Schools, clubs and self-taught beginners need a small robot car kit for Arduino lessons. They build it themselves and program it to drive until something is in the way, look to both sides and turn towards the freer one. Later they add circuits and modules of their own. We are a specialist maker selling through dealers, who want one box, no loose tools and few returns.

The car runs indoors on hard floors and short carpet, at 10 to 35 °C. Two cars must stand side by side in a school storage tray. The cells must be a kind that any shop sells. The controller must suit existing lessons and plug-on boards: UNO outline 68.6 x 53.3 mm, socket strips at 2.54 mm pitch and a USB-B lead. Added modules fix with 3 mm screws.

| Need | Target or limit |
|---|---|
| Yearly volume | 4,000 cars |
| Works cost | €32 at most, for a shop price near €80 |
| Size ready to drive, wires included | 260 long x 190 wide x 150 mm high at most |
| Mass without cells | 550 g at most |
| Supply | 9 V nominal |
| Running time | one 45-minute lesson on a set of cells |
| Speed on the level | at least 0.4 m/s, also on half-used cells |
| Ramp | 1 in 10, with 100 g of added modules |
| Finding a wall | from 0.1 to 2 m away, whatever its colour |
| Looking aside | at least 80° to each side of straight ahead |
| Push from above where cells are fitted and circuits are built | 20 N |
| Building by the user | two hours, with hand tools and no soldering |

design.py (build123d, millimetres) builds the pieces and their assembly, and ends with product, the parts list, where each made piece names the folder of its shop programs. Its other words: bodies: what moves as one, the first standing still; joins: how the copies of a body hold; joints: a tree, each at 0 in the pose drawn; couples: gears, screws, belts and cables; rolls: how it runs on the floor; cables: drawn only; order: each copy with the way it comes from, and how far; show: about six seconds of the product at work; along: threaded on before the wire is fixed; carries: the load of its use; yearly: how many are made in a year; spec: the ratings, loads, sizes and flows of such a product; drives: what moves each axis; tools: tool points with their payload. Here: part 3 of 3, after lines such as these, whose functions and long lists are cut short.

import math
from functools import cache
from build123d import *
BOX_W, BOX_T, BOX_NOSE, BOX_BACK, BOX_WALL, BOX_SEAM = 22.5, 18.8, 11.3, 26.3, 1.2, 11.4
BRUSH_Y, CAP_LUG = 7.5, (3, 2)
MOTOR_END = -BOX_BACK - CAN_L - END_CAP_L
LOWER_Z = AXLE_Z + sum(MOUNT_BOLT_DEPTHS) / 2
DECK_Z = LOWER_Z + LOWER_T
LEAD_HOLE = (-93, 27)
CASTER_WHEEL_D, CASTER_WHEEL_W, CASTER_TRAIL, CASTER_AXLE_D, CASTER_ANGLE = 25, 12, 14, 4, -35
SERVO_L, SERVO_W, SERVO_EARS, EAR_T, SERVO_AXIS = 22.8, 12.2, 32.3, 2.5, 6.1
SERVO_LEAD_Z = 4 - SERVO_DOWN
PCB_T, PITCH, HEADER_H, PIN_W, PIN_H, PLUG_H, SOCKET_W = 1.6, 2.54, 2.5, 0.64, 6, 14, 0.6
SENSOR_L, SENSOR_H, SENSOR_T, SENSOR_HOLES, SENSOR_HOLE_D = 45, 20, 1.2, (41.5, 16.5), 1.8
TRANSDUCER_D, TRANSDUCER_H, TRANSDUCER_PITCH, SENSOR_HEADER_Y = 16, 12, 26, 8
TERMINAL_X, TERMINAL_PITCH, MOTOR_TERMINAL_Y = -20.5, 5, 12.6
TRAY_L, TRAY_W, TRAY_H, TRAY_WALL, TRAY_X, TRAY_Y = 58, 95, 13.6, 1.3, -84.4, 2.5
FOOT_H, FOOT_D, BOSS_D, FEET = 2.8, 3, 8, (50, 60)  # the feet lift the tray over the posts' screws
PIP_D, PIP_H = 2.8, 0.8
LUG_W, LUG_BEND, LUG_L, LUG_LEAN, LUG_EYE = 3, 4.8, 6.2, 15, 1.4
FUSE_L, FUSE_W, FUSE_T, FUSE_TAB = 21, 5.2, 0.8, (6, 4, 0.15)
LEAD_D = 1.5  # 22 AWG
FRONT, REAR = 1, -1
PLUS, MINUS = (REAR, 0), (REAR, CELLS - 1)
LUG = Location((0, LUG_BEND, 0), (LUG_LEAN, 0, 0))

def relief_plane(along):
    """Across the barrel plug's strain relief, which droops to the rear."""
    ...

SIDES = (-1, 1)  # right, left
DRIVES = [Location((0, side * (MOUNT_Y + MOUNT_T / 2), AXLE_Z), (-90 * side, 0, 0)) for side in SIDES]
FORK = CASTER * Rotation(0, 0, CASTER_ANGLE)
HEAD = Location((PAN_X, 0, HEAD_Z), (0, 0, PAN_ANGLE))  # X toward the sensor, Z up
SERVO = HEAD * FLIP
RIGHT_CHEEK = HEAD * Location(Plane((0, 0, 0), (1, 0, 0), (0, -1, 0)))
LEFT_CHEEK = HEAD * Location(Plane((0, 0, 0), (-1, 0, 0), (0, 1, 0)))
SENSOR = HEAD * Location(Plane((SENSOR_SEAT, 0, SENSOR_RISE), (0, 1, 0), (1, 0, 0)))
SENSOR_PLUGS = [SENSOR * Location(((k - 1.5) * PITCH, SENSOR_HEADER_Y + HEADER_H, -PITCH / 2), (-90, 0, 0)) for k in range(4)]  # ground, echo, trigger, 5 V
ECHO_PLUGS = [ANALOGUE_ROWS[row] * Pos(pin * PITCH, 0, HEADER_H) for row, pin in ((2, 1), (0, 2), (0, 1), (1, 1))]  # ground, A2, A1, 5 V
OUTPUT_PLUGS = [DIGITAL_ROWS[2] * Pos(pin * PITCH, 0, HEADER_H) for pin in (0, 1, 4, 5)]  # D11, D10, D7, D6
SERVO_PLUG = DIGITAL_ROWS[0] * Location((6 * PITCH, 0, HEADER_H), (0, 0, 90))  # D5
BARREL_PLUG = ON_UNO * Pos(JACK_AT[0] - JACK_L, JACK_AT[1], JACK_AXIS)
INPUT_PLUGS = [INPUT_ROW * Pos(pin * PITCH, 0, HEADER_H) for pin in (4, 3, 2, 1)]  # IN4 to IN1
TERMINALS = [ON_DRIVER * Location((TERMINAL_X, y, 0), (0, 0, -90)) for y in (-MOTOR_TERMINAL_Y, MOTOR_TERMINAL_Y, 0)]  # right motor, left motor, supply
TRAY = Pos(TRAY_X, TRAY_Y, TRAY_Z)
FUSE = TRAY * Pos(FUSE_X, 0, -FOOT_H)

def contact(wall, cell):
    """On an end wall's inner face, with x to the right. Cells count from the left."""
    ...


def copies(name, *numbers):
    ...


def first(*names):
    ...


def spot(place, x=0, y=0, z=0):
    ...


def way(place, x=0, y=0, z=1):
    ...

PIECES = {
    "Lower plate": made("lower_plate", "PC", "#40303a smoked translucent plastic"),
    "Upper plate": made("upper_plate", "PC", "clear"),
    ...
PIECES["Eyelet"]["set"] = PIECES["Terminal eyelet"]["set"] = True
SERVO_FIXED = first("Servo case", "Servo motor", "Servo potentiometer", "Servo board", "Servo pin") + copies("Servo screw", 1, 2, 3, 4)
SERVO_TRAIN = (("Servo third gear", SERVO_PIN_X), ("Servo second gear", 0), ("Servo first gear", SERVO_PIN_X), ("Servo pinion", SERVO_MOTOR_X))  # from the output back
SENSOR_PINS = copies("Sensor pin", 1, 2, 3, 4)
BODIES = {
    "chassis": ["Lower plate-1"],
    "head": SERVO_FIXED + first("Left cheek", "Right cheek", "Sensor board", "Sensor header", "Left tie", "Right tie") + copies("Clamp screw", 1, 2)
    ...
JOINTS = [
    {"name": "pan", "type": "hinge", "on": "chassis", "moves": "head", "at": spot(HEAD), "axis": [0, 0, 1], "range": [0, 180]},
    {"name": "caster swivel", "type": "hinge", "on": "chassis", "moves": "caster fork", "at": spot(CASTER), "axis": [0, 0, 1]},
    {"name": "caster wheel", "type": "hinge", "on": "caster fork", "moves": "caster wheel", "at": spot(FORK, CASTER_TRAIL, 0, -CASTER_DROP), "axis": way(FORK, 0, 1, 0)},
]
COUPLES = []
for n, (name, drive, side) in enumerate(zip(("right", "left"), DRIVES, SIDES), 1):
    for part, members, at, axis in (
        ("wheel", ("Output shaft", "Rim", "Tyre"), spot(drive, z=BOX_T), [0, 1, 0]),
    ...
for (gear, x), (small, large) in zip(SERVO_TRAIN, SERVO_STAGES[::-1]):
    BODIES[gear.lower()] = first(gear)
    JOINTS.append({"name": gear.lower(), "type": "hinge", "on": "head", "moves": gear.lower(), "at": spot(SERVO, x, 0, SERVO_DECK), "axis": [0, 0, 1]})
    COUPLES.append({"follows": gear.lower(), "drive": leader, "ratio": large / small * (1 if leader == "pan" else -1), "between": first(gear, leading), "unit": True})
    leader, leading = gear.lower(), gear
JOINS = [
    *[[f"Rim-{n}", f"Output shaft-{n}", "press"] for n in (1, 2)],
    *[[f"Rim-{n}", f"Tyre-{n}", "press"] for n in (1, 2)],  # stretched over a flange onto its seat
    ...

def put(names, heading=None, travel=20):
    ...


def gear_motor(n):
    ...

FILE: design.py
def drive_steps(n, side):
    return [put([f"Motor mount-{n}"]), put(gear_motor(n), [0, side, 0], 40), put(copies("Screw M3x25", 2 * n - 1, 2 * n), [0, side, 0], 30)]


ABOVE, BELOW, AHEAD, BEHIND, FACING = [0, 0, 1], [0, 0, -1], [1, 0, 0], [-1, 0, 0], way(SENSOR)
# The cell holder is wired and tested as a unit, with its fuse, leads and plug: the leads are soldered to the two lugs before these are riveted in, and nothing is soldered on the car.
# The upper deck is built whole, and lies beside the car on those leads while the driver's terminals are screwed down. It goes on and comes off by three screws from below, and the head by two.
ORDER = [
    put(["Lower plate-1"]),
    {"group": "right drive", "steps": drive_steps(1, -1)}, put(["@right drive"], BELOW, 30),
    {"group": "left drive", "steps": drive_steps(2, 1)}, put(["@left drive"], BELOW, 30),
    put(copies("Screw M3x10", 1, 2, 3, 4), ABOVE),
    put(copies("Caster post", 1, 2, 3, 4), BELOW), put(copies("Screw M3x8", 7, 8, 9, 10), ABOVE),
    put(first("Caster plate", "Caster balls", "Caster fork", "Caster wheel"), BELOW, 40), put(copies("Screw M3x5", 1, 2, 4), BELOW, 40),
    {"put": ["Screw M3x5-3"], "path": [[0, 0, -6], way(FORK, CASTER_WHEEL_D, 0, 0)]},  # it goes straight in with the caster swung aside
    put(copies("Long post", 4, 5), BELOW), put(copies("Screw M3x8", 15, 16), ABOVE), put(copies("Skid foot", 1, 2), BELOW),
    {"group": "cooled bridge", "steps": [put(["Heat sink-1"]), put(copies("Sink pin", 1, 2), BELOW, 10), put(first("Bridge", "Bridge frame"), AHEAD), put(["Screw M3x5-5"], AHEAD, 30)]},
    {"group": "driver", "steps": [
        put(["Driver board-1"]), put(copies("Capacitor", 1, 2), ABOVE), put(["@cooled bridge"], ABOVE, 30),
        put(copies("Motor terminal", 1, 2) + copies("Motor terminal screws", 1, 2), ABOVE), put(first("Supply terminal", "Supply terminal screws"), ABOVE),
        put(first("Input header", "Input pins"), ABOVE), put(first("Jumper header", "Jumper pins"), ABOVE), put(first("Regulator header", "Regulator pins"), ABOVE),
        put(copies("Jumper cap", 1, 3, 5, 7), ABOVE), put(copies("Jumper cap", 2, 4, 6), ABOVE)]},
    put(copies("Spacer", 1, 2), ABOVE), put(copies("Screw M3x16", 1, 2), BELOW, 40),  # tight in the tapped spacers, the screws stand as studs
    put(["@driver"], ABOVE, 30), put(copies("Nut", 1, 2), ABOVE, 30),
    put(copies("Jumper plug", 13, 15), ABOVE), put(copies("Jumper plug", 14, 16), ABOVE),
    {"group": "sensor", "steps": [
        put(["Sensor board-1"]), put(copies("Transducer", 1, 2) + copies("Transducer mesh", 1, 2), FACING), put(["Sensor header-1", *SENSOR_PINS], way(SENSOR, z=-1))]},
    {"group": "base", "steps": [put(["Pan base-1"]), put(["Servo horn-1"], ABOVE), put(copies("Horn screw", 1, 2), ABOVE),
                                put(copies("Head post", 1, 2), BELOW), put(copies("Screw M3x8", 13, 14), ABOVE)]},
    {"group": "head", "steps": [
        put(SERVO_FIXED + first("Servo output", *[gear for gear, _ in SERVO_TRAIN])),
        put(["Right cheek-1"], way(RIGHT_CHEEK)), put(["Left cheek-1"], way(LEFT_CHEEK)), put(copies("Clamp screw", 1, 2), way(LEFT_CHEEK), 25),
        put(["@base"], BELOW), put(["Centre screw-1"], BELOW)]},
    put(["@head"], ABOVE, 30), put(copies("Screw M3x8", 11, 12), BELOW),
    put(["@sensor"], FACING, 30), {"put": ["Right tie-1"], "in_place": "tied"}, {"put": ["Left tie-1"], "in_place": "tied"},
    {"group": "holder", "steps": [
        put(["Cell tray-1"]), put(first("Solder tag", "End spring"), ABOVE),
        *[{"put": copies("Linked spring", *numbers), "path": [[-wall * (PIP_H + 0.1), 0, 0], [0, 0, 20]]} for wall, numbers in ((FRONT, (1, 3, 5)), (REAR, (2, 4)))],
        put(copies("Eyelet", 1, 3, 5), BEHIND, 16), put(copies("Eyelet", 2, 4) + copies("Terminal eyelet", 1, 2), AHEAD, 16), put(["Fuse-1"], BELOW)]},
    {"group": "controller", "steps": [
        put(["Controller board-1"]), put(copies("Capacitor", 3, 4, 5, 6), ABOVE), put(first("Processor", "Processor legs"), ABOVE), put(["Barrel jack-1"], ABOVE),
        put(first("USB shell", "USB insert"), ABOVE),
        put(first("Analogue signal row", "Analogue supply row", "Analogue ground row") + copies("Analogue pins", 1, 2, 3), ABOVE),
        put(["Digital supply row-1"] + copies("Digital row", 1, 2) + copies("Digital pins", 1, 2, 3), ABOVE)]},
    {"group": "deck", "steps": [
        put(["Upper plate-1"]), put(copies("Board post", 1, 2, 3), ABOVE), put(copies("Screw M3x6", 1, 2, 3), BELOW),
        put(copies("Long post", 1, 2, 3), BELOW), put(copies("Screw M3x8", 4, 5, 6), ABOVE),
        put(["@holder"], ABOVE), put(copies("Tray screw", 1, 2), ABOVE, 30), put(copies("Nut", 3, 4), BELOW, 45),
        put(["@controller"], ABOVE, 30), put(copies("Screw M3x5", 6, 7, 8), ABOVE), put(["Breadboard-1"], ABOVE)]},
    put(["@deck"], ABOVE, 45), put(copies("Screw M3x8", 1, 2, 3), BELOW, 40),
    *[step for n, side in enumerate(SIDES, 1) for step in (
        {"group": f"wheel {n}", "steps": [put([f"Rim-{n}"]), put([f"Tyre-{n}"], [0, -side, 0], 30)]}, put([f"@wheel {n}"], [0, side, 0], 30))],
    *[put([copy], ABOVE) for copy in copies("Jumper plug", *range(1, 13))], put(["Servo plug-1"], ABOVE), put(["Barrel plug-1"], [0, 1, 0]),
]


def end(body, place, x=0, y=0, z=0, heading=(0, 0, 1)):
    """Where a wire leaves a plug, tag or terminal, and which way."""
    return body, Vector(spot(place, x, y, z)), Vector(way(place, *heading))


def harness(colours, d, starts, route, ends):
    """Wires side by side from their starts to their ends. Each stop of the route: body, middle, the way across, and the heading if it is fixed.
    An end may bring stops of its own, for the stretch after its wire has left the others."""
    wires = []
    for k, (colour, start, finish) in enumerate(zip(colours, starts, ends)):
        aside = (k - (len(colours) - 1) / 2) * d
        stops = [start, *[(body, Vector(at) + Vector(across).normalized() * aside, *heading) for body, at, across, *heading in route], *finish[3:], (*finish[:2], -finish[2])]
        through = []
        for i, (body, at, *heading) in enumerate(stops):
            heading = Vector(heading[0]) if heading else (stops[i + 1][1] - at).normalized() + (at - stops[i - 1][1]).normalized()
            through.append([body, [round(v, 2) for v in at], [round(v, 3) for v in heading.normalized()]])
        wires.append({"d": d, "finish": f"{colour} plastic", "through": through})
    return wires


def plug_ends(body, places):
    return [end(body, place, z=PLUG_H - 1) for place in places]


def fixed(*stops):
    return [("chassis", *stop) for stop in stops]


def terminal_end(place, pole):
    return end("chassis", place, pole * TERMINAL_PITCH, -1, 3.5, (0, -1, 0))


def lug_end(at, toward):
    """Under the tray, behind the lug's eye."""
    return end("chassis", contact(*at) * LUG, 0, LUG_L - LUG_W / 2 + 0.2, -LEAD_D / 2, (toward, 0, 0))


def fuse_end(side):
    return end("chassis", FUSE, 0, side * (FUSE_L / 2 - 2), FUSE_TAB[2] + LEAD_D / 2, (0, side, 0))


# Supply rails. 9 V from six AA cells, 0.7 A running and 2.1 A with everything stalled, by 22 AWG leads to the barrel plug, and from its lugs on to the
#   driver's terminal. A resettable fuse in the black lead guards them against a short.
#   On the controller a low-dropout regulator gives 5 V, 0.4 A, to the processor and the sensor (0.07 A together), and still 4.2 V when all drives start on half-used cells;
#   a step-down converter gives 5 V, 1 A, to the digital rows and the servo (0.1 A running, 0.75 A stalled). The driver has its own 5 V for its logic.
# Right motor: bridge A (2 A, motor 0.25 A running and 1 A stalled), D6 by the brown jumper for pulse width and D7 by the red one for direction.
# Left motor: bridge B, D11 by the white jumper and D10 by the black one. The bridge drops about 2 V, and the pulse width holds the motors to 6 V.
#   Each motor has a resettable fuse on the driver, which holds 0.35 A and trips at 0.7 A, within seconds of a wheel jamming.
# Servo: D5 by its own lead. Sensor: trigger A1 and echo A2 by the four-wire ribbon.
# The car has no brake, wheel encoder, switch or stop button: taking one cell out cuts everything.
PLUG_TAIL = BARREL_PLUG * Location(relief_plane(11))
CABLES = [
    *harness(("black", "white", "grey", "#8a4fb0"), 1.2, plug_ends("head", SENSOR_PLUGS), [
        ("head", spot(HEAD, 9.5, 0, 35), way(HEAD, 0, 1, 0), way(HEAD, -0.8, 0, 0.6)),
        *fixed(((43, 1, 112), (0, 1, 0.2)), ((29, 8, 104), (0, 1, 0.5)), ((12, 3, 105), (-0.3, 1, 0.8)), ((0, -13, 112), (0, 0.6, 1)), ((-14, -21, 121), (0, 0.5, 1)),
               ((-28, -16, 127), (0, 0.5, 1)), ((-40, -3, 128), (0, 0.3, 1)))], plug_ends("chassis", ECHO_PLUGS)),
    *harness(("#7a4520", "red", "orange"), 1, [end("head", SERVO, SERVO_AXIS - 0.6, k, SERVO_LEAD_Z, (1, 0, 0)) for k in (-1, 0, 1)], [
        ("head", spot(HEAD, 10.7, -6, 11.4), way(HEAD, -0.3, 0, -1), way(HEAD, 0, -1, -0.1)), ("head", spot(HEAD, 4.5, -11, 10), BELOW, way(HEAD, -1, 0, -0.2)),
        ("head", spot(HEAD, -10, -10, 7), BELOW, way(HEAD, -1, 0, -0.1)), ("head", spot(HEAD, -25, -1, 14), way(HEAD, -0.8, -0.6, -0.3), way(HEAD, -0.3, -0.1, 0.9)),
        *fixed(((14, -3, 98), BELOW), ((23, 22, 98), BELOW), ((38, 19, 100), (0.3, 0.5, -1)), ((38, 10, 116), (0, -0.6, -1)), ((15, 8, 117), BELOW),
               ((2, 0, 121), (0.5, 0, -1)), ((-8, -3, 126), (0.6, 0, -1)))], [end("chassis", SERVO_PLUG, k * PITCH, 0, PLUG_H - 1) for k in range(3)]),
    *harness(("white", "black"), 1.4, plug_ends("chassis", OUTPUT_PLUGS[:2]), fixed(
        ((-6, 17, 127), (1, -1, 0)), ((12, 29, 120), (1, -1, 0)), ((28, 35, 94), (0, -1, 0)), ((23, 36, 70), (0, -1, 0)), ((6, 31, 60), (0, -1, 0)), ((-14, 18, 67), (0, -1, 0)),
        ((-28, 2, 79), (0, -1, 0))), plug_ends("chassis", INPUT_PLUGS[:2])),
    *harness(("red", "#a8703a"), 1.4, plug_ends("chassis", OUTPUT_PLUGS[2:]), fixed(
        ((-5, 0, 129), (0, -1, 0)), ((12, -13, 121), (-0.5, -1, 0)), ((27, -20, 102), (0, -1, 0)), ((30, -23, 79), (0, -1, 0)), ((24, -22, 64), (0, -1, 0)), ((10, -16, 59), (0, -1, 0)),
        ((-11, -11, 66), (0, -1, 0)), ((-28, -8, 79), (0, -1, 0))), plug_ends("chassis", INPUT_PLUGS[2:])),
    *harness(("red", "black"), LEAD_D, [end("chassis", PLUG_TAIL, k, 0.8, -1) for k in (-0.8, 0.8)], fixed(
        ((-55, 88, 100), (0, 1, -1)), ((-63, 77, 94), (0, 0.5, -1)), ((-74, 63, 90), BELOW), ((-95, 55, 89), (0, -0.5, -1)), ((-110, 55, 88), (0, -1, -0.3)), ((-118, 54.5, 92), (-0.5, -1, 0)),
        ((-122, 47, 96), BEHIND), ((-123, 35.5, 94.6), BEHIND, (0, -1, -0.15)), ((-117, 29.3, 93.8), (0, -1, 0), AHEAD)),
        [(*lug_end(PLUS, 1), *fixed((Vector(-111.8, 35.3, 93.9), (0, 1, 0)))), fuse_end(1)]),
    *harness(("black",), LEAD_D, [lug_end(MINUS, -1)], fixed((spot(TRAY, 1 - TRAY_L / 2, -FEET[1] / 2, -FOOT_H / 2), AHEAD, (0, 1, 0))), [fuse_end(-1)]),
    *harness(("red", "black"), LEAD_D, [end("chassis", PLUG_TAIL, k, -0.8, -1) for k in (-0.8, 0.8)], fixed(
        ((-52, 88, 97), (0, 1, -1)), ((-59, 76, 89), (-1, 0, 0)), ((-76, 50, 77), (-1, 0, 0)), ((-94, 24, 71), (-1, 0, 0)), ((-98, 8, 63), (-1, -0.5, 0))),
        [terminal_end(TERMINALS[2], -1), terminal_end(TERMINALS[2], 0)]),
    *[wire for drive, terminal, side in zip(DRIVES, TERMINALS, SIDES) for wire in harness(
        ("red", "black"), 1.3, [end("chassis", drive, MOTOR_END - 2, -side * pole * BRUSH_Y, BOX_T / 2, (-1, 0, 0)) for pole in (1, -1)], fixed(
            ((-66, side * 32, 39), BELOW, (-1, -0.4 * side, 0.3)), ((-85, side * 27.5, 38.2), (-0.2, 0, -1), (-1, 0, 0.1)), ((LEAD_HOLE[0], side * LEAD_HOLE[1], LOWER_Z - 0.5), (-1, 0, 0), ABOVE),
            ((LEAD_HOLE[0], side * LEAD_HOLE[1], DECK_Z + 0.5), (-1, 0, 0), ABOVE), ((-96.8, side * 22, 59.5), (-1, 0, 0), (0, -side, 0.2))),
        [terminal_end(terminal, -side * pole / 2) for pole in (1, -1)])],
]

product = {
    "name": "Two-deck ultrasonic robot car",
    "yearly": 4000,
    "pieces": PIECES,
    "bodies": BODIES,
    "joins": JOINS,
    "joints": JOINTS,
    "couples": COUPLES,
    "drives": [
        {"joint": "right wheel", "by": ["Motor can-1", "Motor rotor-1"], "rated": 0.02, "peak": 0.08, "speed": 1200},
        {"joint": "left wheel", "by": ["Motor can-2", "Motor rotor-2"], "rated": 0.02, "peak": 0.08, "speed": 1200},
        {"joint": "pan", "by": ["Servo case-1", "Servo output-1"], "rated": 0.04, "peak": 0.127, "speed": 460},
    ],
    "tools": [{"on": "Sensor board-1", "at": spot(SENSOR, z=SENSOR_T + TRANSDUCER_H), "payload_kg": 0}],  # the head carries only its sensor
    "rolls": {"along": [1, 0, 0], "wheels": [["right wheel", "Tyre-1"], ["left wheel", "Tyre-2"], ["caster wheel", "Caster wheel-1"]]},
    "cables": CABLES,
    "order": ORDER,
    "show": [
        {"move": {"pan": 90, "caster swivel": -180 - CASTER_ANGLE}, "seconds": 0.8},
        {"move": {"roll": 250}, "seconds": 1.6},
        {"move": {"pan": 180}, "seconds": 0.7},
        {"move": {"pan": 0}, "seconds": 1.2},
        {"move": {"pan": 90}, "seconds": 0.7},
        {"move": {"roll": 400}, "seconds": 1.2},
    ],
    "carries": [{"on": ["Cell tray-1"], "newtons": 1.4}],  # six cells
    "spec": {"grams": 484, "volts": 9},
}
